We need a long digital caliper. Our customers in machine shops and repair crews measure big turned parts at the lathe, with coolant about, and their short calipers run out. Please design one for 0 to 300 mm that takes outside, inside, depth and step sizes. It should show 0.01 mm, in mm or inches, and zero wherever the user likes. Readings should be good to 0.05 mm with the work held up close to the beam. It has to measure a 100 mm round bar across its full diameter, take bores from 10 mm up, and get down a 4 mm hole for depth.

One hand is usually on the work, so the other has to move the thing with the thumb, with less than 10 N, and be able to hold a reading. People will lean on it: 20 N near the jaw tips mustn't bend anything for good. Splashes are normal, so IP54. Closed, it goes in a 430 mm drawer. Keep the head under 18 mm thick, buttons included, so it fits between the work and the toolpost, and the whole thing under 400 g. The battery should be one that any shop sells, last a year, and be changed with an ordinary screwdriver.

We expect to build 8,000 a year, as a middle-priced tool: not the cheapest on the shelf, but no luxury. We make hand gauges, so milling and grinding steel is home ground. Tooling money is limited: any mould or casting die has to open straight, with no sliding cores. Assembly is a few people at benches with simple jigs.

# The design

**How long, how deep, how stiff**

A 100 mm bar touches the long jaws 50 mm below the beam, so I take the jaws 61 mm down. For normal measuring I assume a push of 5 N; the 20 N is abuse.

The stroke is 305 mm, which also covers 12 inches. Closed length follows: 17 mm of beam head, 54.5 mm of slider back, the stroke, a 5 mm end stop and 10.5 mm of beam beyond it. That makes 392 mm. The beam runs on for the thumb roller's sake. Cut off 0.5 mm past the stop, it would let the roller's rim meet a wide flat face at 292 mm of depth, and past 298 mm the roller would have left the beam.

The beam is 16 x 4 mm. The scale's channel takes 0.9 mm from the front and the depth rod's groove 2.1 mm from the back, so a 3 mm beam would be cut through. At 4 mm a 1 mm web remains. Sideways, the section has about 1,180 mm⁴. With the jaws 300 mm apart, 5 N at the very tips, 69 mm from the centre line, opens them by 5 x 69² x 300 / (200,000 x 1,180) = 0.03 mm. At 27 mm, close to the beam, it is 0.005 mm. Strength in that direction is no concern: 20 N at 57 mm gives 1,140 N·mm and 8 N/mm² in the beam, and about 7 in the moving jaw's root.

Beam, slider and depth rod are 420 stainless, which stands coolant and hardens to about 52 HRC. They are laser-cut, machined while soft, hardened, then ground.

**A slide that a grinding wheel can reach**

A slider that wraps right round the beam would guide by itself, but a wheel can't get inside it. I make it an open channel, with 0.2 mm undercuts along its walls for the wheel to run out. Two phosphor bronze wear strips, clamped on the rails, overhang the beam by 1.3 mm and close the channel. The price is that the slider guides properly only with the head screwed on.

Grinding channel and beam to fit each other within 0.01 mm would mean matched pairs. Instead the channel is 1 mm wider than the beam, and a 0.76 mm bronze gib fills the gap, bowed and pressed nearly flat by two M2 set screws 46 mm apart. Under each screw 0.01 mm of play is left, so the worst tilt is 0.01/46, or 0.015 mm at the jaw tips. Half that spacing would double it. I expect about 8 N at each screw, which holds the slider square under normal measuring close to the beam.

An M3 thumb screw locks the reading. It presses on the gib, so its tip never marks the beam.

**Reading 0.01 mm for a year on one cell**

An optical scale needs a lamp. At even 1 mA, a 220 mAh cell lasts 220 hours. A capacitive scale needs about 20 µA by my estimate: 220/0.02 = 11,000 hours, some 15 months left on. That settles both the scale and the cell, a CR2032. A button cell of about 150 mAh would fall short of a year, and gives only half the voltage.

The scale is an etched glass-epoxy strip, bedded in epoxy to a height set by a jig, under a 0.2 mm polyester film engraved with ticks. Eight fingers at 0.635 mm pitch on the circuit board make up one 5.08 mm period. The wear strips carry the board, so their 0.61 mm thickness sets the sensing gap: 0.16 mm above the film.

**A thin head that keeps coolant out**

A cell behind the display would add its 3.2 mm and take the caliper past 19 mm. Side by side they give 16.1 mm over buttons and rear label, in a head about 67 mm long. One board does everything: fingers behind, keys and display contacts in front.

The housing is die-cast zinc, plated. Plastic would be lighter, but there is weight to spare, and eight M1.6 threads hold better in metal. Everything draws straight: the slots for lock screw and gib key are open at the skirt's rim.

One silicone mat is gasket, key domes and holder for the display connector. The housing squeezes it from 0.8 to 0.64 mm, or 20%. The acrylic window is glued in, and the battery cover carries a 19 x 1 mm O-ring, also squeezed 20%. A soft wiper at each end bites 0.2 mm into the scale film and the beam's margins, four times the depth of the ticks.

**One thumb**

A plain wheel on the beam's edge would slip. My roller is a turned spool whose coned flanges wedge on the edge's two corners. The thumb drags one side while the beam holds the other, so 8 N at the head needs only about 4 N of grip on the beam. The 14° cones multiply the thumb's pressure by four: at a friction of 0.15 the thumb presses with 6.5 N, against 27 N on a flat wheel. The roller snaps into an acetal fork, loose enough for the thumb to seat it on the beam.

**Pieces and assembly**

Gib, wear strips, contacts and end stop are stamped. Buttons, wipers and roller support are moulded in straight two-part tools. Roller and lock screw are turned. Display, rubber connector, carbon pills, cell, O-ring and the other screws are bought.

The rod goes into the slider, then the beam with its scale, the gib and its screws. With the jaws closed, rod and beam stand on one flat while the rod's screws are tightened; that sets depth zero. Wear strips follow, then the head, built up separately and screwed on from behind. Roller, lock screw, end stop, cell, cover and rear label finish it.

**Verdicts**

- Range: met, at 305 mm for outside, inside and step sizes. The beam runs 375 mm past its measuring face and the roller's rim 73.4 mm past the slider's, so depth from a wide flat face ends at 375 - 73.4 = 301.6 mm, which is also enough. The roller stays on the beam for the whole stroke.
- 0.01 mm display and free zero: met, with three keys. Missed in inches from 10 inches up, where the five digits show only 0.001 inch. The glass needs a sixth digit; whether its contacts and the driver can serve one has to be checked.
- 0.05 mm near the beam: to be tested. I estimate up to 0.025 mm from the sensor and 0.005 mm from bending. At the tips, at full opening, bending alone takes 0.03 mm.
- 100 mm bar: met, 61 mm of reach for 50.
- Bores from 10 mm: met. At the foot of their faces the jaws are 6.0 and 6.5 mm wide, and bevelled to clear the bore. The two 0.25 mm lands lie side by side, so a 10 mm bore reads 0.013 mm small.
- 4 mm hole: met. The rod is 3 x 1.9 mm, 3.55 mm across its corners.
- Thumb force under 10 N: to be tested. Gib and pads give 4 x 8 x 0.15 = 4.8 N and the wipers perhaps 3 N, so about 8 N dry.
- Holding a reading: to be tested. A quarter turn of the lock screw clamps the gib, but I haven't worked out its grip, nor tried whether the hand on the caliper can turn the 6 mm knob.
- 20 N near the tips: met for a push along the beam, by the stresses above, 8 N/mm² at most against a yield of about 1,500; to be tested for a push square to the jaws' flat side, where a wear strip's thin overhang takes 20 x 64 / 14.5 = 88 N. The guide sees a couple of about 25 N, which with the gib's 8 N puts only 33 / 2.07 = 16 N/mm² on an M2 screw.
- IP54: to be tested. The sensing gap stays open, and liquid that gets past the wipers could upset a reading.
- Drawer: met, 392 mm of 430. Head: met, 16.1 mm of 18. Mass: met, about 330 g of 400.
- Battery: common type met; one-screw change met, with a small cross-head screwdriver; a year to be tested, since the current is an estimate. Without its screw the cover lifts with a fingernail, and a swallowed cell can kill a child, so the screw is captive. It is ordered with its shank waisted to 1.1 mm behind 2.2 mm of thread, and has to be screwed through a thread in the slider first. Undone, its thread lies in the 2.55 mm between the slider and the cover's post, and the slider's thread keeps it from dropping out. It can still be wound out and lost, but only by someone who pulls on it and goes on undoing it. It still has to be tightened again after each change, and the rear label must carry a warning to do so.
- Middle price and tooling money: not costed; pieces and tools have to be priced at 8,000 a year before release. Bench assembly: to be timed on a trial batch. No sliding cores: met, as the battery cover's O-ring groove is cut after casting.

Two more weak spots. Fully out, the rod is easily bent: 9 N across its flat gives 9 x 305 / 1.8 = 1,500 N/mm², about its yield. A thicker one would cost the beam its 1 mm web, so the instructions must tell users to slide it in after each depth reading. The roller's snap is a rounded throat with little ledge, so its hold needs a trial.

I haven't yet put the new glass into the model below. That holds up its release.

design.py (build123d, millimetres) builds the pieces and their assembly, and ends with product, the parts list, where each made piece names the folder of its shop programs. Its other words: bodies: what moves as one, the first standing still; joins: how the copies of a body hold; joints: a tree, each at 0 in the pose drawn; holds_by: the pair that keeps a setting, or hand, or load; stops: copies that meet at the end of a range; couples: gears, screws, belts and cables; order: each copy with the way it comes from, and how far; show: about six seconds of the product at work; comes_out: pulls right out; bends: pressed aside as the other moves; yearly: how many are made in a year; spec: the ratings, loads, sizes and flows of such a product. Part 1 of 2:

FILE: design.py
"""Digital caliper, 0 to 300 mm, IP54.

Beam and slider pieces share one datum: x = 0 on the outside measuring face, y = 0 on the beam's centre line, z = 0 on the beam's back.
"""
from math import atan2, cos, degrees, radians, sin, tan

from build123d import *


READING = 18
RANGE = 300

# Beam and jaws
BEAM_END, BEAM_W, BEAM_T = 375, 16, 4
EDGE = BEAM_W / 2
STEP_X = -17  # step faces of beam and slider
SHOULDER = 13  # half height of the beam's head and of the slider
JAW_TIP, JAW_FACE, JAW_NOSE, JAW_BEVEL = -69, -24, 5.3, -57
JAW_BACK, JAW_KNEE = 14.5, -26
INSIDE_X, INSIDE_TIP, INSIDE_FACE, INSIDE_NOSE, INSIDE_BEVEL = -8.3, 34, 21, 4, 17
RELIEF, ROOT_R = 0.6, 0.5
BEVEL, LAND = 35, 0.8
KNIFE = 0.25  # land of each inside jaw; the two lie side by side in a bore
BREAK, BREAK_X = 0.4, 0.3  # chamfers along the beam, and where they start
CHANNEL_W, CHANNEL_D = 12.8, 0.9  # seat of the scale strip
GROOVE_W, GROOVE_D = 3.175, 2.1  # way of the depth rod
SET_BACK = 0.5  # the scale stays behind the ground step and depth faces

# Scale
SCALE_W, SCALE_START, SCALE_END = 12.5, STEP_X + SET_BACK, BEAM_END - SET_BACK
STRIP_T, SCALE_Z = 1, BEAM_T + 0.3  # a jig on the beam's ground face presses the strip to this height in a bed of epoxy
SENSOR_PITCH, PHASES, STEM_Y, PICKUP_Y = 5.08, 8, -0.5, (3, 5.2)
FILM_T, TICK_W = 0.2, 0.3
TICK_D = 0.05
TICK_R = TICK_W**2 / 8 / TICK_D + TICK_D / 2
MM_TICKS = [4, 2.2, 2.2, 2.2, 2.2, 3, 2.2, 2.2, 2.2, 2.2]  # lengths through one centimetre
INCH_TICKS = [3.3, 2.2, 2.2, 2.2, 2.2]  # lengths through half an inch
GRADUATIONS = [(MM_TICKS, 1, RANGE, -1), (INCH_TICKS, 2.54, 120, 1)]  # lengths, spacing, last tick, edge

# Slider
BACK_T, RAIL_TOP = 2, BEAM_T + 0.05
SLIDER_END, EAR_END, EAR_Y = 59, 61, 7.4
BACK_END = 54.5  # the back ends short of the rails, which pass the end stop
GIB_WALL = EDGE + 1
PAD_GAP, PAD_RELIEF, PAD_R = (12, 48), 0.3, 3.175  # relief between the two guide pads
UNDERCUT_W, UNDERCUT_D = 1.8, 0.2  # run-out for the wheel along the channel's walls
SCREW_Y, HOUSING_X, BOARD_X, COVER_X = 10.8, (4, 35.5), 20.25, 57.5
HOUSING_SCREWS = [(x, y) for x in HOUSING_X for y in (-SCREW_Y, SCREW_Y)]
BOARD_SCREWS = [(BOARD_X, y) for y in (-SCREW_Y, SCREW_Y)]
COVER_SCREW = (COVER_X, SCREW_Y)
ROD_SCREWS = [(42, 0), (50, 0)]
SCREW_D, SCREW_PITCH, CLEAR_D, HEAD_D, HEAD_H = 1.6, 0.35, 1.8, 3.2, 1.3  # ISO 7045 M1.6
SINK_D, SINK_DEPTH, HEAD_GAP_W, HEAD_GAP_D = 3.4, 1.35, 3.6, 0.8  # room for the screw heads
NECK_D, NECK_L, CATCH_L = 1.1, 7.8, 2  # the cover screw's waist, and the length of the slider's thread that keeps it captive
WEAR_T, WEAR_Y, WEAR_END = 0.61, (EDGE - 1.3, 12.7), 59.3
LABEL_X, LABEL_L, LABEL_W, LABEL_T, LABEL_R = 27.5, 53, 25.4, 0.2, 1

# Gib and lock
LOCK_X, LOCK_Z = 31, 1.8
GIB_L, GIB_T, GIB_ARC, GIB_HOLE, GIB_SLOT = 51, 0.76, 40, 1.1, 1.6
GIB_W = 3.9  # standing on the undercut's floor, it has its holes at the set screws' height
GIB_SPAN, GIB_BOW = 46, 0.01  # a set screw over each guide pad, and the play left under it
GIB_X = (LOCK_X - GIB_SPAN / 2, LOCK_X + GIB_SPAN / 2)
GIB_R = GIB_ARC * (2 * GIB_SPAN - GIB_ARC) / 8 / GIB_BOW
SET_D, SET_PITCH, SET_L, DOG_D, DOG_L = 2, 0.4, 3, 1, 0.5  # ISO 4028 M2 x 3, whose short dog ends inside the gib
LOCK_D, LOCK_PITCH, LOCK_THREAD, LOCK_NECK_D, LOCK_SHANK = 3, 0.5, 7, 2.2, 8.3
KNOB_D, KNOB_H, KNOB_EDGE = 6, 5.6, 0.4
NOTCHES = [(LOCK_X, 3.6), (GIB_X[1], 2.4)]  # places and widths of the ways through the skirt for lock and rear gib screw
LOCK_TURN = 90  # degrees from free to clamped
LOCK_TIP = EDGE + GIB_T + LOCK_PITCH * LOCK_TURN / 360

# Depth rod and end stop
ROD_W, ROD_TIP_L, ROD_TIP_W = 3, 10, 2
ROD_START, ROD_T = 38, 1.9
STOP_L, STOP_W, STOP_T, STOP_Y, STOP_R = 5, 14, 0.91, 4, 1
RUN_ON = 10.5  # beam past the end stop, which keeps the thumb roller on it and clear of the work in depth measuring
STOP_X = BEAM_END - RUN_ON - STOP_L / 2
STROKE = STOP_X - STOP_L / 2 - BACK_END

# Thumb roller
ROLLER_X, ROLLER_Y, ROLLER_D, ROLLER_T, ROLLER_EDGE = 67.1, -13.5, 12.5, 7.8, 0.3
ROLLING_R = -ROLLER_Y - EDGE + BREAK
WAIST_D, WAIST_L, CONE_SLOPE = 3, 3.3, 0.25
SUPPORT_T, SUPPORT_SCREWS, SUPPORT_HOLE, NECK_Y = 3, [(41, -15.7), (50, -18.6)], 2, -15.8
RIB_X, RIB_H = (44, 60), 2  # stiffens the support's neck from behind
FORK_R, FORK_TOP, FORK_W, FORK_DROP, FORK_LIFT = 3.6, -9.5, 3.2, 0.2, 0.4
THROAT_W, THROAT_Y, MOUTH_W = 2.4, -11.5, 3.8  # the waist snaps in through the fork's throat
SUPPORT_Z = (BEAM_T - SUPPORT_T) / 2

# Heights in the head
BOARD_Z, BOARD_T = RAIL_TOP + WEAR_T, 0.8
DECK = BOARD_Z + BOARD_T
MAT_T, SQUEEZE = 0.8, 0.2
LEDGE = DECK + MAT_T * (1 - SQUEEZE)
SKIRT, CEILING, TOP = -1.5, 10.6, 13.1
GATEWAY = BOARD_Z + 0.1  # the skirt is open below this for beam and jaws

# Housing
HEAD_LEFT, HEAD_LOW, BELLY_X, BELLY_R, BELLY_ARC = -1.4, -14.1, 14, 59, 40.5
CROWN = [(66.2, 14), (32, 15.1), (HEAD_LEFT, 14)]
HIP = (60, -15.5)
END_LEAN = degrees(atan2(CROWN[0][0] - HIP[0], CROWN[0][1] - HIP[1]))
END_X = HIP[0] - HIP[1] * tan(radians(END_LEAN))
HEAD_R = {"left": 3.2, "right": 4.5, "hip": 15, "thumb": 6, "edge": 1.5}
FLUTE_X, FLUTE_PITCH, FLUTES, FLUTE_R, FLUTE_D = 14.3, 6.7, 7, 4, 0.3  # finger grip along the crown
SKIRT_T, DRAFT_OUT, DRAFT_IN, DRAFT_POCKET = 0.9, 1, 2, 3
BOSS_D, TAP_DEPTH, POST_TAP_DEPTH, TAP_RUNOUT = 3, 4.5, 3.4, 0.6
SKIRT_GAPS = [[(-5, -20), (20, -20), (20, 0), (10, 0), (10, 20), (-5, 20)],
              [(54, -17), (70, -17), (70, GIB_WALL), (54, GIB_WALL)]]  # ways for jaws, front gib screw, beam and roller support
SHELF = [(56.9, -13.2), (60, -13.2), (60.6, -9), (59.4, -9)]  # backs the board over the end of the lower wear strip
CORINGS = [[(23, 9.6, 1), (32.8, 9.6, 1), (32.8, 12.9, 1), (23, 12.9, 1)],
           [(38.3, 2.5, 1), (43.5, 6, 2), (43.5, 9.4, 0.8), (54.5, 9.4, 1), (54.5, 12.6, 1), (38.3, 12.6, 1)],
           [(31.4, -12.6, 0.8), (33.7, -12.6, 0.8), (33.7, -8.4, 0.8), (31.4, -8.4, 0.8)],
           [(31.5, -13.4, 0.65), (38.8, -13.4, 0.8), (38.8, -17.6, 0.8)],
           [(43.3, -15.4, 0.8), (45.5, -17, 2), (56.5, -17, 1), (51.8, -25, 4), (43.3, -20.1, 1)]]  # pockets that keep the casting's walls even

# Display
VIEW_X, VIEW_L, VIEW_W = 18.9, 30.6, 12
PANE_LEFT, PANE_LOW, PANE_T, PANE_R = 1.3, -8, 1, 0.9
PANE_TOP = [(39.9, 9.2), (20, 9.2), (PANE_LEFT, 7.9)]
PANE_SIDE = [(35.9, PANE_LOW), (36.8, -0.4), PANE_TOP[0]]
LCD_Y, LCD_L, LCD_W, LCD_T, LCD_LEDGE = 0.5, 33, 15, 2, 1.7
ZEBRA_L, ZEBRA_W, ZEBRA_H = 31, 1.2, 4.7  # free height
ZEBRA_Y = LCD_Y + LCD_W / 2 - LCD_LEDGE + 0.1 + ZEBRA_W / 2
HOLDER_L, HOLDER_W, HOLDER_H, HOLDER_PLAY = 33.2, 3.1, 3, 0.3  # the key mat's sleeve round the connector
HOLDER_Y = ZEBRA_Y - 0.25

# Keys
KEYS = [(14, 11.2), (14, -10.2), (26.5, -10.2)]
KEY_L, KEY_W, KEY_PROUD, KEY_DRAFT = 6.4, 3, 0.8, 1.5
KEY_POCKET_L, GATE_ROOM = 8, 0.6  # the ears end short of their pocket, so that the gate's vestige clears it either way round
EARS_L, EARS_W, EARS_T, EARS_R, KEY_PLAY, KEY_TRAVEL = KEY_POCKET_L - 2 * GATE_ROOM, 3.2, 0.8, 0.5, 0.2, 0.5
DOME_H, DOME_L, DOME_W, CAP_W, DOME_SLOPE, WEB_T, PILL_D, PILL_T = 2.3, 7, 3.5, 1.7, 40, 0.3, 1.5, 0.5
KEY_PRELOAD, MAT_BAND, MAT_WINDOW_D, REST_L, REST_W = 0.15, 0.8, 16.4, 25, 1.3
KEY_Z, PILL_Z = DECK + DOME_H - KEY_PRELOAD, KEY_TRAVEL + KEY_PRELOAD
REST_Y = LCD_Y - LCD_W / 2 + 0.4
WIPER_L, WIPER_T, LIP_T, LIP_H, LIP_SLOPE, LIP_BITE = 16.2, 1.1, 0.65, 0.8, 8, 0.2
WIPER_SEAT_W, WIPER_SEAT_H = 1, 1.2  # the slot in the housing that grips a wiper
WIPER_Z = SCALE_Z + FILM_T - LIP_BITE
WIPER_IN = SKIRT_T + 0.3 + WIPER_SEAT_W / 2  # from the housing's outline
WIPERS = [Pos(HEAD_LEFT + WIPER_IN, 0), Pos(END_X - WIPER_IN / cos(radians(END_LEAN)), 0) * Rot(0, 0, -END_LEAN)]

# Cell and its cover
DROP, DROP_R, DROP_ARC, DROP_TIP = (49.5, -5.4), 12.3, 165, (58.4, 16)
DISH, DISH_R, DISH_ARC, DISH_TIP, DISH_D = (49.1, -5.5), 9.3, (100, 255), (59.4, 10.3), 0.3
COVER_T, SEAM = 1.3, 0.15
NICK_L, NICK_D, NICK_H = 6, 1.3, 1  # nail notch under the cover's open edge
COVER_Z = TOP - COVER_T
CELL, CELL_D, CELL_H = (48.8, -5.4), 20, 3.2  # IEC CR2032
POLE_D, POLE_H = 17.6, 0.3
CELL_Z = DECK + MAT_T
BAY_D, BAY_MOUTH, BAY_LEAD, SEAT_D = CELL_D + 0.3, CELL_D + 0.9, 0.6, 21.8
INSULATOR_D, INSULATOR_T = 19.8, 0.1
SPIGOT_Z = CELL_Z + CELL_H + INSULATOR_T
SPIGOT_D, SPIGOT_BORE = 20.5, 17.2
RING_D, RING_CORD, GLAND_D, GLAND_W = 19, 1, 19.2, 1.3  # O-ring 19 x 1 and its groove, 20% squeeze
RING_Z = COVER_Z - 0.3 - GLAND_W / 2
POST_D, POST_Z = 3.4, 6.6  # the cover's screw post
CONTACT_T, LEAF_W, LEAF_FOOT, LEAF_L, LEAF_RISE, LEAF_Y = 0.25, 5, 2.5, 11, 3.5, -0.4
BLADE_L, BLADE_LOW, BLADE_H, BLADE_FOOT, BLADE_LEAN, CONTACT_R = 13, 1.3, 4.2, 3, 28, 0.5
BLADE_T, BLADE_R, BLADE_ROOT, BLADE_SET = 0.3, 0.6, 3.5, 1  # beyond its root the blade is set toward the cell
BLADE_X, BLADE_Y = 60, CELL[1] + CELL_D / 2 - 1.1  # the cell bends the blade back by 0.4 to 0.9
BLADE_ROOM = [(45.5, 2.5, 1), (60.6, 2.5, 1), (60.6, 7.9, 1), (45.5, 7.9, 1)]

UP = (Align.CENTER, Align.CENTER, Align.MIN)
DOWN = (Align.CENTER, Align.CENTER, Align.MAX)


def level(z):
    return Plane.XY.offset(z)


def plate(corners):
    """A flat outline through (x, y) corners; a third number rounds that corner."""
    with BuildSketch() as shape:
        Polygon(*[c[:2] for c in corners], align=None)
        for x, y, r in (c for c in corners if len(c) == 3):
            fillet(shape.vertices().sort_by_distance((x, y, 0))[0], r)
    return shape.sketch


def grown(sketch, amount):
    with BuildSketch() as shape:
        add(sketch)
        offset(amount=amount)
    return shape.sketch


def drafted(sketch, start, end, angle, radius=0):
    """A block on the outline that narrows from height start to height end; radius rounds its top edge."""
    with BuildPart() as block:
        with BuildSketch(level(start)):
            add(sketch)
        extrude(amount=end - start)
        draft(block.faces().filter_by(Plane.XY, reverse=True), Plane((0, 0, start), z_dir=(0, 0, end - start)), angle)
        if radius:
            fillet(block.edges().group_by(Axis.Z)[-1], radius)
    return block.part


def bevel(x, y, z, lean):
    """What the wheel takes off a jaw's tip, from y outward, beside the edge at x, z."""
    with BuildPart() as wedge:
        with Locations(Location((x, y, z), (0, lean, 0))):
            Box(20, 20, 10, align=(Align.CENTER, Align.MIN if y > 0 else Align.MAX, Align.MIN))
    return wedge.part


def inside_jaw(side, stock):
    """Corners from the nose of an inside jaw down its face; side is the way the face looks."""
    face, neck = INSIDE_X + side * stock, INSIDE_X - side * RELIEF
    return [(INSIDE_X - side * INSIDE_NOSE, INSIDE_TIP - INSIDE_NOSE), (face, INSIDE_TIP + stock), (face, INSIDE_FACE),
            (neck, INSIDE_FACE - RELIEF, ROOT_R), (neck, INSIDE_BEVEL + RELIEF, ROOT_R), (INSIDE_X, INSIDE_BEVEL), (INSIDE_X, SHOULDER, ROOT_R)]


def beam_outline(stock=0):
    edge, end, step = EDGE + stock, BEAM_END + stock, STEP_X - stock
    return plate([(step, SHOULDER), (step, -SHOULDER), (-JAW_NOSE, JAW_TIP + JAW_NOSE), (stock, JAW_TIP - stock), (stock, JAW_FACE),
                  (-RELIEF, JAW_FACE + RELIEF, ROOT_R), (-RELIEF, -edge, ROOT_R), (end, -edge), (end, edge), (-RELIEF, edge, ROOT_R),
                  (-RELIEF, SHOULDER, 5), *inside_jaw(-1, stock)])


def make_beam():
    with BuildPart() as beam:
        extrude(beam_outline(), BEAM_T)
        with Locations((0, 0, BEAM_T)):
            Box(2 * BEAM_END, CHANNEL_W, CHANNEL_D, align=DOWN, mode=Mode.SUBTRACT)
        Box(2 * BEAM_END, GROOVE_W, GROOVE_D, align=UP, mode=Mode.SUBTRACT)
        add([bevel(0, JAW_BEVEL, LAND, BEVEL), bevel(INSIDE_X, INSIDE_BEVEL, KNIFE, -BEVEL)], mode=Mode.SUBTRACT)
        with BuildSketch(Plane.YZ.offset(BREAK_X)):
            with Locations((0, BEAM_T / 2)), GridLocations(BEAM_W, BEAM_T, 2, 2):
                RegularPolygon(BREAK, 4)
        extrude(amount=BEAM_END, mode=Mode.SUBTRACT)
        with Locations((STOP_X, -STOP_Y), (STOP_X, STOP_Y)):
            Hole(SCREW_D / 2)
    return beam.part


def scale_outline():
    return plate([(SCALE_START, -SCALE_W / 2), (SCALE_END, -SCALE_W / 2), (SCALE_END, SCALE_W / 2), (SCALE_START, SCALE_W / 2)])


def make_scale_strip():
    with BuildPart() as strip:
        extrude(scale_outline(), STRIP_T)
    return strip.part


def make_scale_cover():
    ticks = [Pos(n * step, side * SCALE_W / 2, FILM_T - TICK_D + TICK_R) * Cylinder(TICK_R, 2 * lengths[n % len(lengths)], rotation=(90, 0, 0))
             for lengths, step, last, side in GRADUATIONS for n in range(last + 1)]
    with BuildPart() as film:
        extrude(scale_outline(), FILM_T)
        add(ticks, mode=Mode.SUBTRACT)
    return film.part


def slider_outline(stock=0):
    step = STEP_X - stock
    return plate([(step, SHOULDER), (step, -EAR_Y), (RELIEF, -EAR_Y, ROOT_R), (RELIEF, JAW_FACE + RELIEF, ROOT_R), (-stock, JAW_FACE),
                  (-stock, JAW_TIP - stock), (JAW_NOSE, JAW_TIP + JAW_NOSE), (JAW_BACK, JAW_KNEE), (JAW_BACK, -SHOULDER, ROOT_R),
                  (SLIDER_END, -SHOULDER, ROOT_R), (SLIDER_END, -EAR_Y, 0.3), (BACK_END, -EAR_Y, ROOT_R), (BACK_END, EAR_Y, ROOT_R),
                  (EAR_END, EAR_Y, ROOT_R), (EAR_END, SHOULDER, 1.5), *reversed(inside_jaw(1, stock))])


def floor_corners():
    """The ground floor of the slider's channel, which carries the beam's back."""
    low, high, side = UNDERCUT_W - EDGE, GIB_WALL - UNDERCUT_W, RELIEF - UNDERCUT_W
    return [(2 * STEP_X, low), (2 * EAR_END, low), (2 * EAR_END, high), (side, high, 0.8), (side, 2 * INSIDE_TIP), (2 * STEP_X, 2 * INSIDE_TIP)]


def make_slider():
    with BuildPart() as slider:
        with BuildSketch(level(-BACK_T)):
            add(slider_outline())
        extrude(amount=BACK_T + RAIL_TOP)
        with BuildSketch() as channel:  # the channel, and the way of the beam's head
            add(plate([(2 * STEP_X, -EDGE), (2 * EAR_END, -EDGE), (2 * EAR_END, GIB_WALL), (RELIEF, GIB_WALL), (RELIEF, 2 * INSIDE_TIP), (2 * STEP_X, 2 * INSIDE_TIP)]))
            with Locations([(sum(PAD_GAP) / 2, -EDGE - PAD_RELIEF + PAD_R)]):
                SlotCenterToCenter(PAD_GAP[1] - PAD_GAP[0], 2 * PAD_R)
        extrude(amount=RAIL_TOP, mode=Mode.SUBTRACT)
        with BuildSketch():  # undercuts round the ground floor
            add(channel.sketch)
            add(plate(floor_corners()), mode=Mode.SUBTRACT)
        extrude(amount=-UNDERCUT_D, mode=Mode.SUBTRACT)
        with Locations((0, -SHOULDER - ROOT_R, 0)):  # the jaw is as thick as the beam
            Box(4 * JAW_BACK, -JAW_TIP, BACK_T, align=(Align.CENTER, Align.MAX, Align.MAX), mode=Mode.SUBTRACT)
        with Locations((BOARD_X, 0, RAIL_TOP)):
            Box(HEAD_GAP_W, 2 * SHOULDER, HEAD_GAP_D, align=DOWN, mode=Mode.SUBTRACT)
        add([bevel(0, JAW_BEVEL, LAND, -BEVEL), bevel(INSIDE_X, INSIDE_BEVEL, -KNIFE, 180 - BEVEL)], mode=Mode.SUBTRACT)
        with Locations([Location((x, y, -BACK_T), (180, 0, 0)) for x, y in [*HOUSING_SCREWS, *ROD_SCREWS]]):
            CounterBoreHole(CLEAR_D / 2, SINK_D / 2, SINK_DEPTH)
        with Locations(Location((*COVER_SCREW, -BACK_T), (180, 0, 0))):
            CounterBoreHole(CLEAR_D / 2, SINK_D / 2, SINK_DEPTH, depth=BACK_T + RAIL_TOP - CATCH_L)
            Hole(SCREW_D / 2)  # tapped, so that the cover screw stays captive
        for x, d in ((LOCK_X, LOCK_D), *((x, SET_D) for x in GIB_X)):
            with Locations(Location((x, GIB_WALL, LOCK_Z), (-90, 0, 0))):
                Cylinder(d / 2, SHOULDER - GIB_WALL, align=UP, mode=Mode.SUBTRACT)
    return slider.part


WEAR_OUTLINE = [(RELIEF, WEAR_Y[0], 0.5), (WEAR_END, WEAR_Y[0], 0.5), (WEAR_END, WEAR_Y[1], 0.5),
                (BOARD_X + HEAD_GAP_W / 2, WEAR_Y[1], 0.5), (BOARD_X + HEAD_GAP_W / 2, SCREW_Y - HEAD_GAP_W / 2, 1.5),
                (BOARD_X - HEAD_GAP_W / 2, SCREW_Y - HEAD_GAP_W / 2, 1.5), (BOARD_X - HEAD_GAP_W / 2, WEAR_Y[1], 0.5), (RELIEF, WEAR_Y[1], 0.5)]


def make_wear_strip():
    with BuildPart() as strip:
        extrude(plate(WEAR_OUTLINE), WEAR_T)
        with Locations([(x, SCREW_Y) for x in (*HOUSING_X, COVER_X)]):
            Hole(CLEAR_D / 2)
    return strip.part


def make_gib():
    """A bowed leaf that the set screws press all but flat on the beam, so that the slider cannot lift off either pad."""
    with BuildPart() as gib:
        with BuildSketch(Plane.YZ):
            Rectangle(GIB_W, GIB_T, align=(Align.CENTER, Align.MIN))
        revolve(axis=Axis((0, 0, GIB_R), (0, 1, 0)), revolution_arc=degrees(GIB_ARC / 2 / GIB_R))
        extrude(gib.faces().sort_by(Axis.X)[0], (GIB_L - GIB_ARC) / 2)
        mirror(about=Plane.YZ)
        with BuildSketch():
            with Locations((-GIB_SPAN / 2, 0)):
                Circle(GIB_HOLE / 2)
            with Locations((GIB_SPAN / 2, 0)):
                SlotOverall(GIB_SLOT, GIB_HOLE)
        extrude(amount=2 * GIB_T, mode=Mode.SUBTRACT)
    return gib.part

def lock_profile():
    """(radius, height) from the tip to the top of the knob."""
    top, knob, neck = LOCK_SHANK + KNOB_H, KNOB_D / 2, LOCK_NECK_D / 2
    lead = LOCK_D / 2 - neck
    return [(neck, 0), (LOCK_D / 2, lead), (LOCK_D / 2, LOCK_THREAD - lead), (neck, LOCK_THREAD), (neck, LOCK_SHANK),
            (knob - KNOB_EDGE, LOCK_SHANK), (knob, LOCK_SHANK + KNOB_EDGE), (knob, top - KNOB_EDGE), (knob - KNOB_EDGE, top)]


def turned(profile):
    with BuildPart() as piece:
        with BuildSketch(Plane.XZ):
            Polygon((0, profile[0][1]), *profile, (0, profile[-1][1]), align=None)
        revolve(axis=Axis.Z)
    return piece.part


def make_lock_screw():
    return turned(lock_profile())


def roller_profile():
    """(radius, height) of the upper half; the cone meets the beam's corner at the rolling radius."""
    rim, top = ROLLER_D / 2, ROLLER_T / 2
    return [(WAIST_D / 2, WAIST_L / 2), (ROLLING_R - (BEAM_T - WAIST_L) / 2 / CONE_SLOPE, WAIST_L / 2),
            (rim, BEAM_T / 2 + (rim - ROLLING_R) * CONE_SLOPE), (rim, top - ROLLER_EDGE), (rim - ROLLER_EDGE, top)]


def make_thumb_roller():
    half = roller_profile()
    return turned([(r, -z) for r, z in reversed(half)] + half)

def make_roller_support():
    """Its flank is pushed against the slider's edge as its two screws are tightened."""
    (x1, y1), (x2, y2) = SUPPORT_SCREWS
    flank, heel, tail, low = -SHOULDER, SLIDER_END + 0.4, x1 - 2.3, ROLLER_Y - FORK_DROP - FORK_R
    with BuildPart() as support:
        add(drafted(plate([(tail, flank, 0.5), (tail, y1 - 1.3, 1.5), (x2 - 2, y2 - 2.4, 2), (x2 + 2.5, y2 - 2.4, 2), (x2 + 5.5, NECK_Y, 2), (ROLLER_X - 4.5, NECK_Y, 1),
                           (ROLLER_X - 2.5, low, 1), (ROLLER_X + FORK_R, low, 3.5), (ROLLER_X + FORK_R, FORK_TOP, 1), (heel, FORK_TOP, 1), (heel, flank, 0.3)]), 0, SUPPORT_T, 0.5))
        add(drafted(plate([(RIB_X[0], flank, 0.5), (RIB_X[0], NECK_Y, 0.5), (RIB_X[1], NECK_Y, 0.5), (RIB_X[1], flank, 0.5)]), 0, -RIB_H, DRAFT_OUT))
        with BuildSketch():  # the waist drives both ways on upright walls, and the thumb can press it up between them onto the beam
            with Locations((ROLLER_X, ROLLER_Y + (FORK_LIFT - FORK_DROP) / 2)):
                SlotCenterToCenter(FORK_LIFT + FORK_DROP, FORK_W, rotation=90)
            lip = [(THROAT_W / 2, ROLLER_Y), (THROAT_W / 2, THROAT_Y), (MOUTH_W / 2, FORK_TOP)]
            with Locations((ROLLER_X, 0)):
                Polygon(*lip, *((-x, y) for x, y in reversed(lip)), align=None)
            with Locations(SUPPORT_SCREWS):
                Circle(SUPPORT_HOLE / 2)
        extrude(amount=SUPPORT_T, mode=Mode.SUBTRACT)
    return support.part


def rod_corners(stock=0):
    side, tip, neck = ROD_W / 2 + stock, ROD_TIP_W - ROD_W / 2, BEAM_END - ROD_TIP_L
    return [(ROD_START, -side), (BEAM_END + stock, -side), (BEAM_END + stock, tip), (neck, tip, 0.8), (neck, side), (ROD_START, side)]


def make_depth_rod():
    with BuildPart() as rod:
        extrude(plate(rod_corners()), ROD_T)
        with Locations(ROD_SCREWS):
            Hole(SCREW_D / 2)
    return rod.part


def make_end_stop():
    with BuildPart() as stop:
        with BuildSketch():
            RectangleRounded(STOP_L, STOP_W, STOP_R)
            with GridLocations(0, 2 * STOP_Y, 1, 2):
                Circle(CLEAR_D / 2, mode=Mode.SUBTRACT)
        extrude(amount=STOP_T)
    return stop.part


def make_rear_label():
    with BuildPart() as label:
        with BuildSketch():
            RectangleRounded(LABEL_L, LABEL_W, LABEL_R)
        extrude(amount=LABEL_T)
    return label.part


def head_outline():
    with BuildSketch() as shape:
        with BuildLine():
            ThreePointArc(*CROWN)
            Polyline(CROWN[2], (HEAD_LEFT, HEAD_LOW), (BELLY_X, HEAD_LOW))
            thumb = JernArc((BELLY_X, HEAD_LOW), (1, 0), BELLY_R, -BELLY_ARC) @ 1
            Polyline(thumb, HIP, CROWN[0])
        make_face()
        for corner, name in ((CROWN[2], "left"), ((HEAD_LEFT, HEAD_LOW), "left"), (thumb, "thumb"), (HIP, "hip"), (CROWN[0], "right")):
            fillet(shape.vertices().sort_by_distance(Vector(corner))[0], HEAD_R[name])
    return shape.sketch


def head_body():
    """The outer form that housing and battery cover share."""
    return drafted(head_outline(), SKIRT, TOP, DRAFT_OUT, HEAD_R["edge"])


def teardrop():
    """The battery cover's seat; it runs out past the housing's right-hand edge."""
    x, y = DROP
    with BuildSketch() as shape:
        with BuildLine():
            bowl = JernArc((x, y - DROP_R), (-1, 0), DROP_R, -DROP_ARC)
            TangentArc(bowl @ 1, DROP_TIP, tangent=bowl % 1)
            Polyline(DROP_TIP, (x + 2 * DROP_R, DROP_TIP[1]), (x + 2 * DROP_R, y - DROP_R), bowl @ 0)
        make_face()
    return shape.sketch


def pane_outline():
    with BuildSketch() as shape:
        with BuildLine():
            ThreePointArc(*PANE_SIDE)
            ThreePointArc(*PANE_TOP)
            Polyline(PANE_TOP[2], (PANE_LEFT, PANE_LOW), PANE_SIDE[0])
        make_face()
        fillet(shape.vertices(), PANE_R)
    return shape.sketch


def housing_front():
    """The housing with all that is sunk into its front."""
    with BuildPart() as front:
        add(head_body())
        for shape, z in ((teardrop(), COVER_Z), (pane_outline(), TOP - PANE_T)):
            add(drafted(shape, TOP, z, DRAFT_POCKET), mode=Mode.SUBTRACT)
        with BuildSketch(level(TOP - PANE_T)):
            with Locations((VIEW_X, 0)):
                RectangleRounded(VIEW_L, VIEW_W, 0.5)
        extrude(amount=CEILING - TOP + PANE_T, taper=DRAFT_POCKET, mode=Mode.SUBTRACT)
        with Locations((*CELL, LEDGE)):
            Cone(BAY_D / 2, BAY_MOUTH / 2, COVER_Z - LEDGE, align=UP, mode=Mode.SUBTRACT)
        with Locations((*CELL, COVER_Z)):  # lead-in for the O-ring
            Cone(BAY_MOUTH / 2 - BAY_LEAD / 2, BAY_MOUTH / 2 + BAY_LEAD / 2, 2 * BAY_LEAD, align=DOWN, mode=Mode.SUBTRACT)
        with BuildSketch(level(COVER_Z)):
            with Locations(Pos(END_X, 0) * Rot(0, 0, -END_LEAN)):
                RectangleRounded(2 * NICK_D, NICK_L, 0.8)
        extrude(amount=-NICK_H, taper=DRAFT_POCKET, mode=Mode.SUBTRACT)
        crown = Edge.make_three_point_arc(*CROWN)
        with Locations([crown.intersect(Plane.YZ.offset(FLUTE_X + n * FLUTE_PITCH))[0] for n in range(FLUTES)]), Locations((0, FLUTE_R - FLUTE_D, SKIRT)):
            Cone(FLUTE_R, FLUTE_R + (TOP - SKIRT) * tan(radians(DRAFT_OUT)), TOP - SKIRT, align=UP, mode=Mode.SUBTRACT)
        with Locations((*COVER_SCREW, POST_Z - 0.2)):
            Cone(POST_D / 2 - 0.05, POST_D / 2 + 0.15, COVER_Z - POST_Z + 0.2, align=UP, mode=Mode.SUBTRACT)
    return front.part


def display_pocket():
    with BuildSketch() as shape:
        with Locations((VIEW_X, LCD_Y)):
            RectangleRounded(LCD_L + 0.7, LCD_W + 0.7, 0.5)
    return shape.sketch


SUPPORT_POSTS = [(x, y, SUPPORT_Z + SUPPORT_T) for x, y in SUPPORT_SCREWS]
HOUSING_TAPS = [*((x, y, DECK) for x, y in HOUSING_SCREWS + BOARD_SCREWS), *SUPPORT_POSTS]


def blind_tap(depth):
    pilot = (SCREW_D - SCREW_PITCH) / 2
    return turned([(SCREW_D / 2, 0), (SCREW_D / 2, depth), (pilot, depth), (pilot, depth + TAP_RUNOUT)])


def make_housing(drilled=True):
    with BuildPart() as housing:
        add(housing_front())
        add(drafted(grown(head_outline(), -SKIRT_T), SKIRT, LEDGE, DRAFT_IN), mode=Mode.SUBTRACT)
        add([drafted(plate(gap), SKIRT, GATEWAY, DRAFT_POCKET) for gap in SKIRT_GAPS], mode=Mode.SUBTRACT)
        add([drafted(plate(coring), LEDGE, CEILING + 0.2, DRAFT_POCKET, 0.35) for coring in CORINGS], mode=Mode.SUBTRACT)
        add(drafted(display_pocket(), LEDGE, CEILING, DRAFT_POCKET), mode=Mode.SUBTRACT)
        add(drafted(plate(BLADE_ROOM), LEDGE, DECK + BLADE_H + 0.1, DRAFT_POCKET, 0.35), mode=Mode.SUBTRACT)
        with BuildSketch(Plane.XZ.offset(-SCREW_Y)):
            for x, width in NOTCHES:
                half, crown = width / 2, LOCK_Z + width / 2
                add(plate([(x - half - 0.3, SKIRT), (x + half + 0.3, SKIRT), (x + half, crown, half - 0.3), (x - half, crown, half - 0.3)]))
        extrude(amount=-EDGE, mode=Mode.SUBTRACT)
        with BuildSketch(level(LEDGE)):
            with Locations(KEYS):
                RectangleRounded(KEY_POCKET_L, EARS_W + 2 * KEY_PLAY, 1.2)
        extrude(amount=KEY_Z + EARS_T - LEDGE, taper=DRAFT_IN, mode=Mode.SUBTRACT)
        with BuildSketch(level(KEY_Z + EARS_T)):
            with Locations(KEYS):
                SlotOverall(KEY_L + KEY_PLAY, KEY_W + KEY_PLAY)
        extrude(amount=TOP - KEY_Z - EARS_T, taper=KEY_DRAFT, mode=Mode.SUBTRACT)
        with Locations([(x, y, DECK) for x, y in [*HOUSING_SCREWS, *BOARD_SCREWS, COVER_SCREW]]):
            Cone(BOSS_D / 2, BOSS_D / 2 + 0.05, LEDGE - DECK, align=UP)
        with BuildSketch(level(DECK)):
            add(plate(SHELF))
        extrude(amount=LEDGE - DECK)
        with Locations(SUPPORT_POSTS):
            Cone(POST_D / 2, POST_D / 2 + 0.25, CEILING + 0.5 - SUPPORT_Z - SUPPORT_T, align=UP)
        with BuildSketch(level(LEDGE)):
            with Locations(WIPERS):
                Rectangle(WIPER_SEAT_W, WIPER_L + 0.2)
        extrude(amount=WIPER_SEAT_H, taper=DRAFT_IN, mode=Mode.SUBTRACT)
        if drilled:
            with Locations(HOUSING_TAPS):
                add(blind_tap(TAP_DEPTH), mode=Mode.SUBTRACT)
            with Locations((*COVER_SCREW, DECK)):
                Cylinder(CLEAR_D / 2, POST_Z - DECK, align=UP, mode=Mode.SUBTRACT)
    return housing.part


def make_battery_cover(machined=True):
    with BuildPart() as cover:
        add(drafted(grown(teardrop(), -SEAM), COVER_Z, TOP, DRAFT_POCKET))
        add(head_body(), mode=Mode.INTERSECT)
        with BuildSketch(mode=Mode.PRIVATE) as dish:
            with BuildLine():
                bowl = CenterArc(DISH, DISH_R, *DISH_ARC)
                TangentArc(bowl @ 0, DISH_TIP, tangent=-(bowl % 0))
                TangentArc(bowl @ 1, DISH_TIP, tangent=bowl % 1)
            make_face()
            fillet(dish.vertices().sort_by(Axis.Y)[-1], 0.4)
        add(drafted(dish.sketch, TOP, TOP - DISH_D, 10), mode=Mode.SUBTRACT)
        with Locations((*CELL, SPIGOT_Z)):  # the spigot carries the O-ring and holds the cell down
            Cone(SPIGOT_D / 2, SPIGOT_D / 2 + 0.08, COVER_Z - SPIGOT_Z, align=UP)
        with BuildSketch(mode=Mode.PRIVATE) as bore:
            with Locations(CELL):
                Circle(SPIGOT_BORE / 2)
        add(drafted(bore.sketch, SPIGOT_Z, COVER_Z, DRAFT_POCKET, 0.4), mode=Mode.SUBTRACT)
        with Locations((*COVER_SCREW, POST_Z)):
            Cone(POST_D / 2 - 0.15, POST_D / 2, COVER_Z - POST_Z, align=UP)
        if machined:
            with Locations((*COVER_SCREW, POST_Z)):
                add(blind_tap(POST_TAP_DEPTH), mode=Mode.SUBTRACT)
            with BuildSketch(level(RING_Z)):  # the O-ring's groove
                with Locations(CELL):
                    Circle(BAY_MOUTH / 2)
                    Circle(GLAND_D / 2, mode=Mode.SUBTRACT)
            extrude(amount=GLAND_W / 2, both=True, mode=Mode.SUBTRACT)
    return cover.part


def make_window():
    with BuildPart() as window:
        extrude(grown(pane_outline(), -SEAM), PANE_T)
    return window.part


def make_button():
    with BuildPart() as button:
        with BuildSketch():
            RectangleRounded(EARS_L, EARS_W, EARS_R)
        extrude(amount=EARS_T)
        with BuildSketch(level(EARS_T)):
            SlotOverall(KEY_L, KEY_W)
        extrude(amount=TOP + KEY_PROUD - KEY_Z - EARS_T, taper=KEY_DRAFT)
        fillet(button.edges().group_by(Axis.Z)[-1], KEY_PROUD)
    return button.part


def mat_hollows():
    """The connector's slot, and the room under each dome: its cap folds the thin web down into it, with the pill on a stem."""
    wall = WEB_T / cos(radians(DOME_SLOPE))
    rise = ((DOME_W - CAP_W) / 2 - wall) / tan(radians(DOME_SLOPE))
    with BuildPart() as hollows:
        with BuildSketch(level(MAT_T)) as waist:
            with Locations(KEYS):
                SlotOverall(DOME_L - 2 * wall, DOME_W - 2 * wall)
        extrude(amount=-MAT_T)
        extrude(waist.sketch, rise, taper=DOME_SLOPE)
        with Locations([(x, y, PILL_Z + PILL_T) for x, y in KEYS]):
            Cylinder(PILL_D / 2, rise, align=UP, mode=Mode.SUBTRACT)
        with BuildSketch():
            with Locations((VIEW_X, ZEBRA_Y)):
                Rectangle(ZEBRA_L + 2 * HOLDER_PLAY, ZEBRA_W + HOLDER_PLAY)
        extrude(amount=HOLDER_H, taper=DRAFT_IN)
    return hollows.part


def make_key_mat():
    """One gasket round display, cell bay and keys, with a dome under each button."""
    rest = CEILING - LCD_T - DECK + 0.2
    with BuildPart() as mat:
        with BuildSketch():
            add([grown(display_pocket(), MAT_BAND), grown(plate(BLADE_ROOM), MAT_BAND)])
            with Locations(CELL):
                Circle(SEAT_D / 2)
                Rectangle(SEAT_D / 2 + 3, 4, align=(Align.MAX, Align.CENTER))
            for x, y in KEYS:
                with Locations((x, y - 0.3 * y / abs(y))):
                    RectangleRounded(KEY_POCKET_L + 2 * (MAT_BAND - KEY_PLAY), EARS_W + 2 * MAT_BAND + KEY_PLAY, 1)
            add(display_pocket(), mode=Mode.SUBTRACT)
            with Locations((VIEW_X, REST_Y - 0.2)):
                Rectangle(REST_L + 1, REST_W + 0.7)
            with Locations((VIEW_X, HOLDER_Y + 0.2)):
                Rectangle(HOLDER_L + 1, HOLDER_W + 0.7)
            with Locations(CELL):
                Circle(MAT_WINDOW_D / 2, mode=Mode.SUBTRACT)
            with Locations((BLADE_X - BLADE_FOOT / 2, BLADE_Y + BLADE_FOOT / 2)):
                RectangleRounded(BLADE_FOOT + 1, BLADE_FOOT + 1, 0.5, mode=Mode.SUBTRACT)
        extrude(amount=MAT_T)
        with BuildSketch():  # the display rests on this rib
            with Locations((VIEW_X, REST_Y)):
                Rectangle(REST_L, REST_W)
        extrude(amount=rest, taper=DRAFT_POCKET)
        with BuildSketch(level(MAT_T)):
            with Locations(KEYS):
                SlotOverall(DOME_L, DOME_W)
        extrude(amount=(DOME_W - CAP_W) / 2 / tan(radians(DOME_SLOPE)), taper=DOME_SLOPE)
        with BuildSketch(level(MAT_T)):
            with Locations(KEYS):
                SlotOverall(DOME_L - DOME_W + CAP_W, CAP_W)
        extrude(amount=DOME_H - MAT_T)
        with BuildSketch():  # this sleeve holds the display connector upright and off the housing's metal
            with Locations((VIEW_X, HOLDER_Y)):
                Rectangle(HOLDER_L, HOLDER_W)
        extrude(amount=HOLDER_H, taper=DRAFT_POCKET)
        add(mat_hollows(), mode=Mode.SUBTRACT)
    return mat.part


def make_wiper():
    """A bar that is pressed into its seat in the housing, and a thin lip that lays over on the scale and on the beam to each side of it."""
    top, step = LEDGE + WIPER_SEAT_H - WIPER_Z, SCALE_Z + FILM_T - BEAM_T
    with BuildPart() as wiper:
        with BuildSketch(level(top)):
            Rectangle(WIPER_T, WIPER_L)
        extrude(amount=LIP_H - top, taper=DRAFT_OUT)
        with BuildSketch(level(LIP_H)):
            Rectangle(LIP_T, BEAM_W)
        extrude(amount=-LIP_H - step, taper=LIP_SLOPE)
        Box(WIPER_T, SCALE_W + 0.1, step, align=DOWN, mode=Mode.SUBTRACT)
    return wiper.part


def board_outline():
    with BuildSketch() as shape:
        with Locations((0, HEAD_LOW + SKIRT_T + 0.4)):
            Rectangle(4 * EAR_END, 4 * SHOULDER, align=(Align.CENTER, Align.MIN))
        with Locations(CELL):
            Circle(SEAT_D / 2 + 0.1)
        add(grown(head_outline(), -SKIRT_T - 0.45), mode=Mode.INTERSECT)
        for place, outward in zip(WIPERS, (-1, 1)):
            with Locations(place * Pos(outward, 0)):
                RectangleRounded(WIPER_T + 2, WIPER_L + 0.8, 0.5, mode=Mode.SUBTRACT)
    return shape.sketch


def make_circuit_board():
    with BuildPart() as board:
        extrude(board_outline(), BOARD_T)
        with Locations([*HOUSING_SCREWS, *BOARD_SCREWS, COVER_SCREW]):
            Hole(CLEAR_D / 2)
    return board.part


def make_minus_contact():
    """A foot behind the origin, and a leaf that rises along +x under the cell."""
    with BuildPart() as leaf:
        with BuildSketch(Plane.XZ):
            with BuildLine() as spine:
                FilletPolyline((-LEAF_FOOT, CONTACT_T / 2), (0, CONTACT_T / 2), (LEAF_L * cos(radians(LEAF_RISE)), CONTACT_T / 2 + LEAF_L * sin(radians(LEAF_RISE))), radius=4 * CONTACT_R)
            trace(spine.edges(), CONTACT_T)
        extrude(amount=LEAF_W / 2, both=True)
        fillet(leaf.edges().filter_by(lambda e: abs(e.length - CONTACT_T) < 1e-4 and e.center().X > LEAF_L / 2), LEAF_W / 2 - 0.5)
    return leaf.part

def make_plus_contact():
    """A foot along +y, and a blade that reaches along -x to the cell's rim; it leans back to the bay's wall to lead the cell in."""
    slope = Plane(Location((0, 0, BLADE_T / 2), (-BLADE_LEAN, 0, 0)))
    top, arm = slope.offset(BLADE_H).origin, BLADE_L - BLADE_ROOT
    with BuildPart() as blade:
        with BuildSketch(Plane.YZ):
            with BuildLine() as spine:
                FilletPolyline((BLADE_FOOT, BLADE_T / 2), (0, BLADE_T / 2), (top.Y, top.Z), radius=BLADE_R + BLADE_T / 2)
            trace(spine.edges(), BLADE_T)
        extrude(amount=BLADE_FOOT, dir=(-1, 0, 0))
        with BuildSketch(slope.offset(BLADE_LOW)):
            with BuildLine() as spine:
                FilletPolyline((0, 0), (-BLADE_ROOT, 0), (-BLADE_ROOT - arm * cos(radians(BLADE_SET)), -arm * sin(radians(BLADE_SET))), radius=4 * CONTACT_R)
            trace(spine.edges(), BLADE_T)
        extrude(amount=BLADE_H - BLADE_LOW, dir=slope.z_dir)
        fillet(blade.edges().filter_by(lambda e: abs(e.length - BLADE_T) < 1e-4 and e.center().X < -arm), 0.5)
    return blade.part


def make_cell_insulator():
    """Keeps a cell that is put in upside down from shorting on the cover."""
    return turned([(INSULATOR_D / 2, 0), (INSULATOR_D / 2, INSULATOR_T)])


def make_display():
    with BuildPart() as glass:
        Box(LCD_L, LCD_W, LCD_T, align=UP)
        with Locations((0, LCD_W / 2)):  # contact ledge
            Box(LCD_L, 2 * LCD_LEDGE, LCD_T, mode=Mode.SUBTRACT)
    return glass.part


def make_display_connector():
    with BuildPart() as strip:
        Box(ZEBRA_L, ZEBRA_W, ZEBRA_H, align=UP)
    return strip.part


def make_carbon_pill():
    return turned([(PILL_D / 2, 0), (PILL_D / 2, PILL_T)])


def make_coin_cell():
    """Minus pole down; the can, which is plus, forms rim and top."""
    with BuildPart() as cell:
        add(turned([(POLE_D / 2, 0), (POLE_D / 2, POLE_H), (CELL_D / 2, POLE_H), (CELL_D / 2, CELL_H)]))
        fillet(cell.edges().filter_by(GeomType.CIRCLE).group_by(SortBy.RADIUS)[-1], 0.4)
    return cell.part


def make_o_ring():
    with BuildPart() as ring:
        Torus((RING_D + RING_CORD) / 2, RING_CORD / 2)
    return ring.part

def make_screw(length, neck=0):
    """With a neck, the shank is waisted over that length behind the head."""
    shank = [(SCREW_D / 2, -neck), (NECK_D / 2, -neck), (NECK_D / 2, 0)] if neck else [(SCREW_D / 2, 0)]
    with BuildPart() as screw:
        add(turned([(SCREW_D / 2 - 0.2, -length), (SCREW_D / 2, 0.2 - length), *shank, (HEAD_D / 2, 0), (HEAD_D / 2, HEAD_H)]))
        fillet(screw.edges().group_by(Axis.Z)[-1], 0.7)
        with Locations((0, 0, HEAD_H), Location((0, 0, HEAD_H), (0, 0, 90))):
            Box(1.6, 0.4, 0.7, align=DOWN, mode=Mode.SUBTRACT)
    return screw.part


def make_gib_screw():
    """Origin on the shoulder behind the dog point."""
    with BuildPart() as screw:
        add(turned([(DOG_D / 2, -DOG_L), (DOG_D / 2, 0), (SET_D / 2 - 0.2, 0), (SET_D / 2, 0.2), (SET_D / 2, SET_L - DOG_L)]))
        with BuildSketch(level(SET_L - DOG_L)):
            RegularPolygon(0.45, 6, major_radius=False)
        extrude(amount=-1.2, mode=Mode.SUBTRACT)
    return screw.part


FLOOR = BACK_T + LABEL_T
BEAM = Pos(0, 0, FLOOR)
SLIDER = Pos(READING, 0, FLOOR)
FLIP = Rot(180, 0, 0)
UPRIGHT = Rot(-90, 0, 0)

if __name__ == "__main__":
    wear_strip, button, pill, wiper, gib_screw = make_wear_strip(), make_button(), make_carbon_pill(), make_wiper(), make_gib_screw()
    screw = {length: make_screw(length) for length in (2.5, 3, 4, 6, 10)}
    assembly = Compound(children=[
        BEAM * make_beam(),  # Beam-1
        BEAM * Pos(0, 0, SCALE_Z - STRIP_T) * make_scale_strip(),  # Scale strip-1
        BEAM * Pos(0, 0, SCALE_Z) * make_scale_cover(),  # Scale cover-1
        BEAM * Pos(STOP_X, 0, -STOP_T) * make_end_stop(),  # End stop-1
        *[BEAM * Pos(STOP_X, y, -STOP_T) * FLIP * screw[3] for y in (-STOP_Y, STOP_Y)],  # Stop screw
        SLIDER * make_slider(),  # Slider-1
        SLIDER * make_depth_rod(),  # Depth rod-1
        *[SLIDER * Pos(x, y, SINK_DEPTH - BACK_T) * FLIP * screw[2.5] for x, y in ROD_SCREWS],  # Rod screw
        SLIDER * Pos(LOCK_X, EDGE, LOCK_Z) * UPRIGHT * make_gib(),  # Gib-1
        *[SLIDER * Pos(x, EDGE + GIB_T + GIB_BOW, LOCK_Z) * UPRIGHT * gib_screw for x in GIB_X],  # Gib screw
        SLIDER * Pos(LOCK_X, LOCK_TIP, LOCK_Z) * UPRIGHT * make_lock_screw(),  # Lock screw-1
        SLIDER * Pos(0, 0, RAIL_TOP) * wear_strip,  # Wear strip-1
        SLIDER * Pos(0, 0, BOARD_Z) * FLIP * wear_strip,  # Wear strip-2
        SLIDER * make_housing(),  # Housing-1
        SLIDER * Pos(0, 0, TOP - PANE_T) * make_window(),  # Window-1
        SLIDER * Pos(VIEW_X, LCD_Y, CEILING - LCD_T) * make_display(),  # Display-1
        SLIDER * Pos(VIEW_X, ZEBRA_Y, DECK) * make_display_connector(),  # Display connector-1
        *[SLIDER * Pos(x, y, KEY_Z) * button for x, y in KEYS],  # Button
        SLIDER * Pos(0, 0, DECK) * make_key_mat(),  # Key mat-1
        *[SLIDER * Pos(x, y, DECK + PILL_Z) * pill for x, y in KEYS],  # Carbon pill
        SLIDER * Pos(0, 0, BOARD_Z) * make_circuit_board(),  # Circuit board-1
        SLIDER * Pos(CELL[0], LEAF_Y, DECK) * Rot(0, 0, -90) * make_minus_contact(),  # Minus contact-1
        SLIDER * Pos(BLADE_X, BLADE_Y, DECK) * make_plus_contact(),  # Plus contact-1
        *[SLIDER * Pos(x, y, BOARD_Z) * FLIP * screw[4] for x, y in BOARD_SCREWS],  # Board screw
        *[SLIDER * Pos(0, 0, WIPER_Z) * place * wiper for place in WIPERS],  # Wiper
        *[SLIDER * Pos(x, y, SINK_DEPTH - BACK_T) * FLIP * screw[10] for x, y in HOUSING_SCREWS],  # Housing screw
        SLIDER * Pos(*CELL, CELL_Z) * make_coin_cell(),  # Coin cell-1
        SLIDER * make_battery_cover(),  # Battery cover-1
        SLIDER * Pos(*CELL, RING_Z) * make_o_ring(),  # O-ring-1
        SLIDER * Pos(*CELL, CELL_Z + CELL_H) * make_cell_insulator(),  # Cell insulator-1
        SLIDER * Pos(*COVER_SCREW, SINK_DEPTH - BACK_T) * FLIP * make_screw(10, NECK_L),  # Cover screw-1
        SLIDER * Pos(0, 0, SUPPORT_Z) * make_roller_support(),  # Roller support-1
        *[SLIDER * Pos(x, y, SUPPORT_Z) * FLIP * screw[6] for x, y in SUPPORT_SCREWS],  # Support screw
        SLIDER * Pos(ROLLER_X, ROLLER_Y, BEAM_T / 2) * make_thumb_roller(),  # Thumb roller-1
        SLIDER * Pos(LABEL_X, 0, -FLOOR) * make_rear_label(),  # Rear label-1
    ])


def copies(name, count):
    return [f"{name}-{n + 1}" for n in range(count)]


def made(name, material, finish, **more):
    return {name: {"folder": name.lower().replace(" ", "_"), "material": material, "finish": finish, **more}}


def thread(d, pitch, start, end, male=False):
    return {"male": male, "d": d, "pitch": pitch, "from": start, "to": end}


def on_slider(x, y, z):
    return [x + READING, y, z + FLOOR]


def put(names, way, travel):
    return {"put": names, "from": way, "travel": travel}


FRONT, BACK, ABOVE = [0, 0, 1], [0, 0, -1], [0, 1, 0]
KEY_JOINTS = ["units key", "power key", "zero key"]

product = {
    "name": "Digital caliper, 300 mm",
    "yearly": 8000,
    "pieces": {
        **made("Beam", "stainless steel 420", "stainless steel"),
        **made("Scale strip", "FR4", "green plastic"),
        **made("Scale cover", "PET", "#d4d4de plastic"),  # the films' thicknesses include their adhesive
        **made("End stop", "stainless steel 304", "stainless steel"),
        **made("Slider", "stainless steel 420", "stainless steel",
               threads=[thread(LOCK_D, LOCK_PITCH, [LOCK_X, SHOULDER, LOCK_Z], [LOCK_X, GIB_WALL, LOCK_Z]),
                        thread(SCREW_D, SCREW_PITCH, [*COVER_SCREW, RAIL_TOP - CATCH_L], [*COVER_SCREW, RAIL_TOP])]),
        **made("Depth rod", "stainless steel 420", "stainless steel"),
        **made("Gib", "phosphor bronze", "bronze", flexible=True),  # spring temper
        **made("Lock screw", "stainless steel 420", "stainless steel", threads=[thread(LOCK_D, LOCK_PITCH, [0, 0, 0], [0, 0, LOCK_THREAD], True)]),
        **made("Wear strip", "phosphor bronze", "bronze"),
        **made("Housing", "zinc", "satin chrome"),  # plated copper, nickel, then chrome, like the battery cover
        **made("Window", "acrylic", "clear"),
        **made("Button", "ABS", "nickel"),
        **made("Key mat", "silicone", "grey rubber"),
        **made("Circuit board", "FR4", "green plastic"),
        **made("Minus contact", "phosphor bronze", "nickel", flexible=True),
        **made("Plus contact", "phosphor bronze", "nickel", flexible=True),
        **made("Wiper", "TPE", "black rubber"),
        **made("Battery cover", "zinc", "satin chrome"),
        **made("Cell insulator", "PET", "black plastic"),
        **made("Roller support", "acetal (POM)", "black plastic"),
        **made("Thumb roller", "stainless steel 303", "stainless steel"),
        **made("Rear label", "PET", "#b8b8bc plastic"),
        "Display": {"bought": "segment LCD glass 5 digits, 3 V, 16 contacts, 33 x 15", "material": "glass", "finish": "#6a7084 plastic", "grams": 2.3},
        "Display connector": {"bought": "elastomeric zebra connector 31 x 4.7 x 1.2", "material": "silicone", "finish": "black rubber", "grams": 0.2},
        "Carbon pill": {"bought": "conductive carbon pill 1.5 x 0.5", "material": "silicone", "finish": "black rubber", "grams": 0.01},
        "Coin cell": {"bought": "coin cell CR2032, 3 V", "material": "nickel steel can with filling", "finish": "steel", "grams": 3},
        "O-ring": {"bought": "ORING 19x1", "material": "rubber NBR"},
        "Gib screw": {"bought": "set screw ISO 4028 M2 x 3, short dog point, stainless, with nylon locking patch", "material": "stainless steel 304", "finish": "stainless steel", "grams": 0.05,
                      "threads": [thread(SET_D, SET_PITCH, [0, 0, SET_L - DOG_L], [0, 0, 0], True)]},
        "Cover screw": {"bought": "captive pan head screw M1.6 x 10, cross recess, stainless, 2.2 mm of thread, shank waisted to 1.1 mm", "material": "stainless steel 304", "finish": "stainless steel", "grams": 0.16,
                        "threads": [thread(SCREW_D, SCREW_PITCH, [0, 0, -NECK_L], [0, 0, -10], True)]},
        **{f"{name} screw": {"bought": f"ISO7045 M1.6x{length}", "material": "stainless steel 304", "finish": "stainless steel"}
           for name, length in (("Rod", 2.5), ("Stop", 3), ("Board", 4), ("Support", 6), ("Housing", 10))},
    },
    "bodies": {
        "beam": ["Beam-1", "Scale strip-1", "Scale cover-1", "End stop-1", *copies("Stop screw", 2)],
        "slider": ["Slider-1", "Depth rod-1", *copies("Rod screw", 2), "Gib-1", *copies("Gib screw", 2), *copies("Wear strip", 2), "Housing-1", "Window-1",
                   "Display-1", "Display connector-1", "Key mat-1", *copies("Carbon pill", 3), "Circuit board-1", "Minus contact-1", "Plus contact-1",
                   *copies("Board screw", 2), *copies("Wiper", 2), *copies("Housing screw", 4), "Coin cell-1", "Battery cover-1", "O-ring-1",
                   "Cell insulator-1", "Cover screw-1", "Roller support-1", *copies("Support screw", 2), "Rear label-1"],
        "roller": ["Thumb roller-1"],
        "lock": ["Lock screw-1"],
        **{key: [copy] for key, copy in zip(KEY_JOINTS, copies("Button", 3))},
    },
    "joins": [["Scale strip-1", "Beam-1", "glue"], ["Scale cover-1", "Scale strip-1", "glue"], ["Window-1", "Housing-1", "glue"], ["Rear label-1", "Slider-1", "glue"],
              ["Cell insulator-1", "Battery cover-1", "glue"], *[[wiper, "Housing-1", "press"] for wiper in copies("Wiper", 2)],
              ["Minus contact-1", "Circuit board-1", "solder"], ["Plus contact-1", "Circuit board-1", "solder"], ["Thumb roller-1", "Roller support-1", "snap"],
              *[["Key mat-1", pill, "overmould"] for pill in copies("Carbon pill", 3)]],
    "joints": [
        {"name": "open", "type": "slide", "on": "beam", "moves": "slider", "at": on_slider(LOCK_X, 0, BEAM_T / 2), "axis": [1, 0, 0],
         "range": [-READING, STROKE - READING], "holds_by": ["Gib-1", "Beam-1"]},
        {"name": "roller", "type": "hinge", "on": "slider", "moves": "roller", "at": on_slider(ROLLER_X, ROLLER_Y, BEAM_T / 2), "axis": FRONT},  # it floats in its fork
        {"name": "lock", "type": "screw", "on": "slider", "moves": "lock", "at": on_slider(LOCK_X, SHOULDER, LOCK_Z), "axis": ABOVE,
         "pitch": LOCK_PITCH, "range": [-LOCK_TURN, 9 * 360], "comes_out": True},
        *[{"name": key, "type": "slide", "on": "slider", "moves": key, "at": on_slider(x, y, TOP), "axis": BACK, "range": [0, KEY_TRAVEL]}  # ends with the pill on the board
          for key, (x, y) in zip(KEY_JOINTS, KEYS)],
    ],
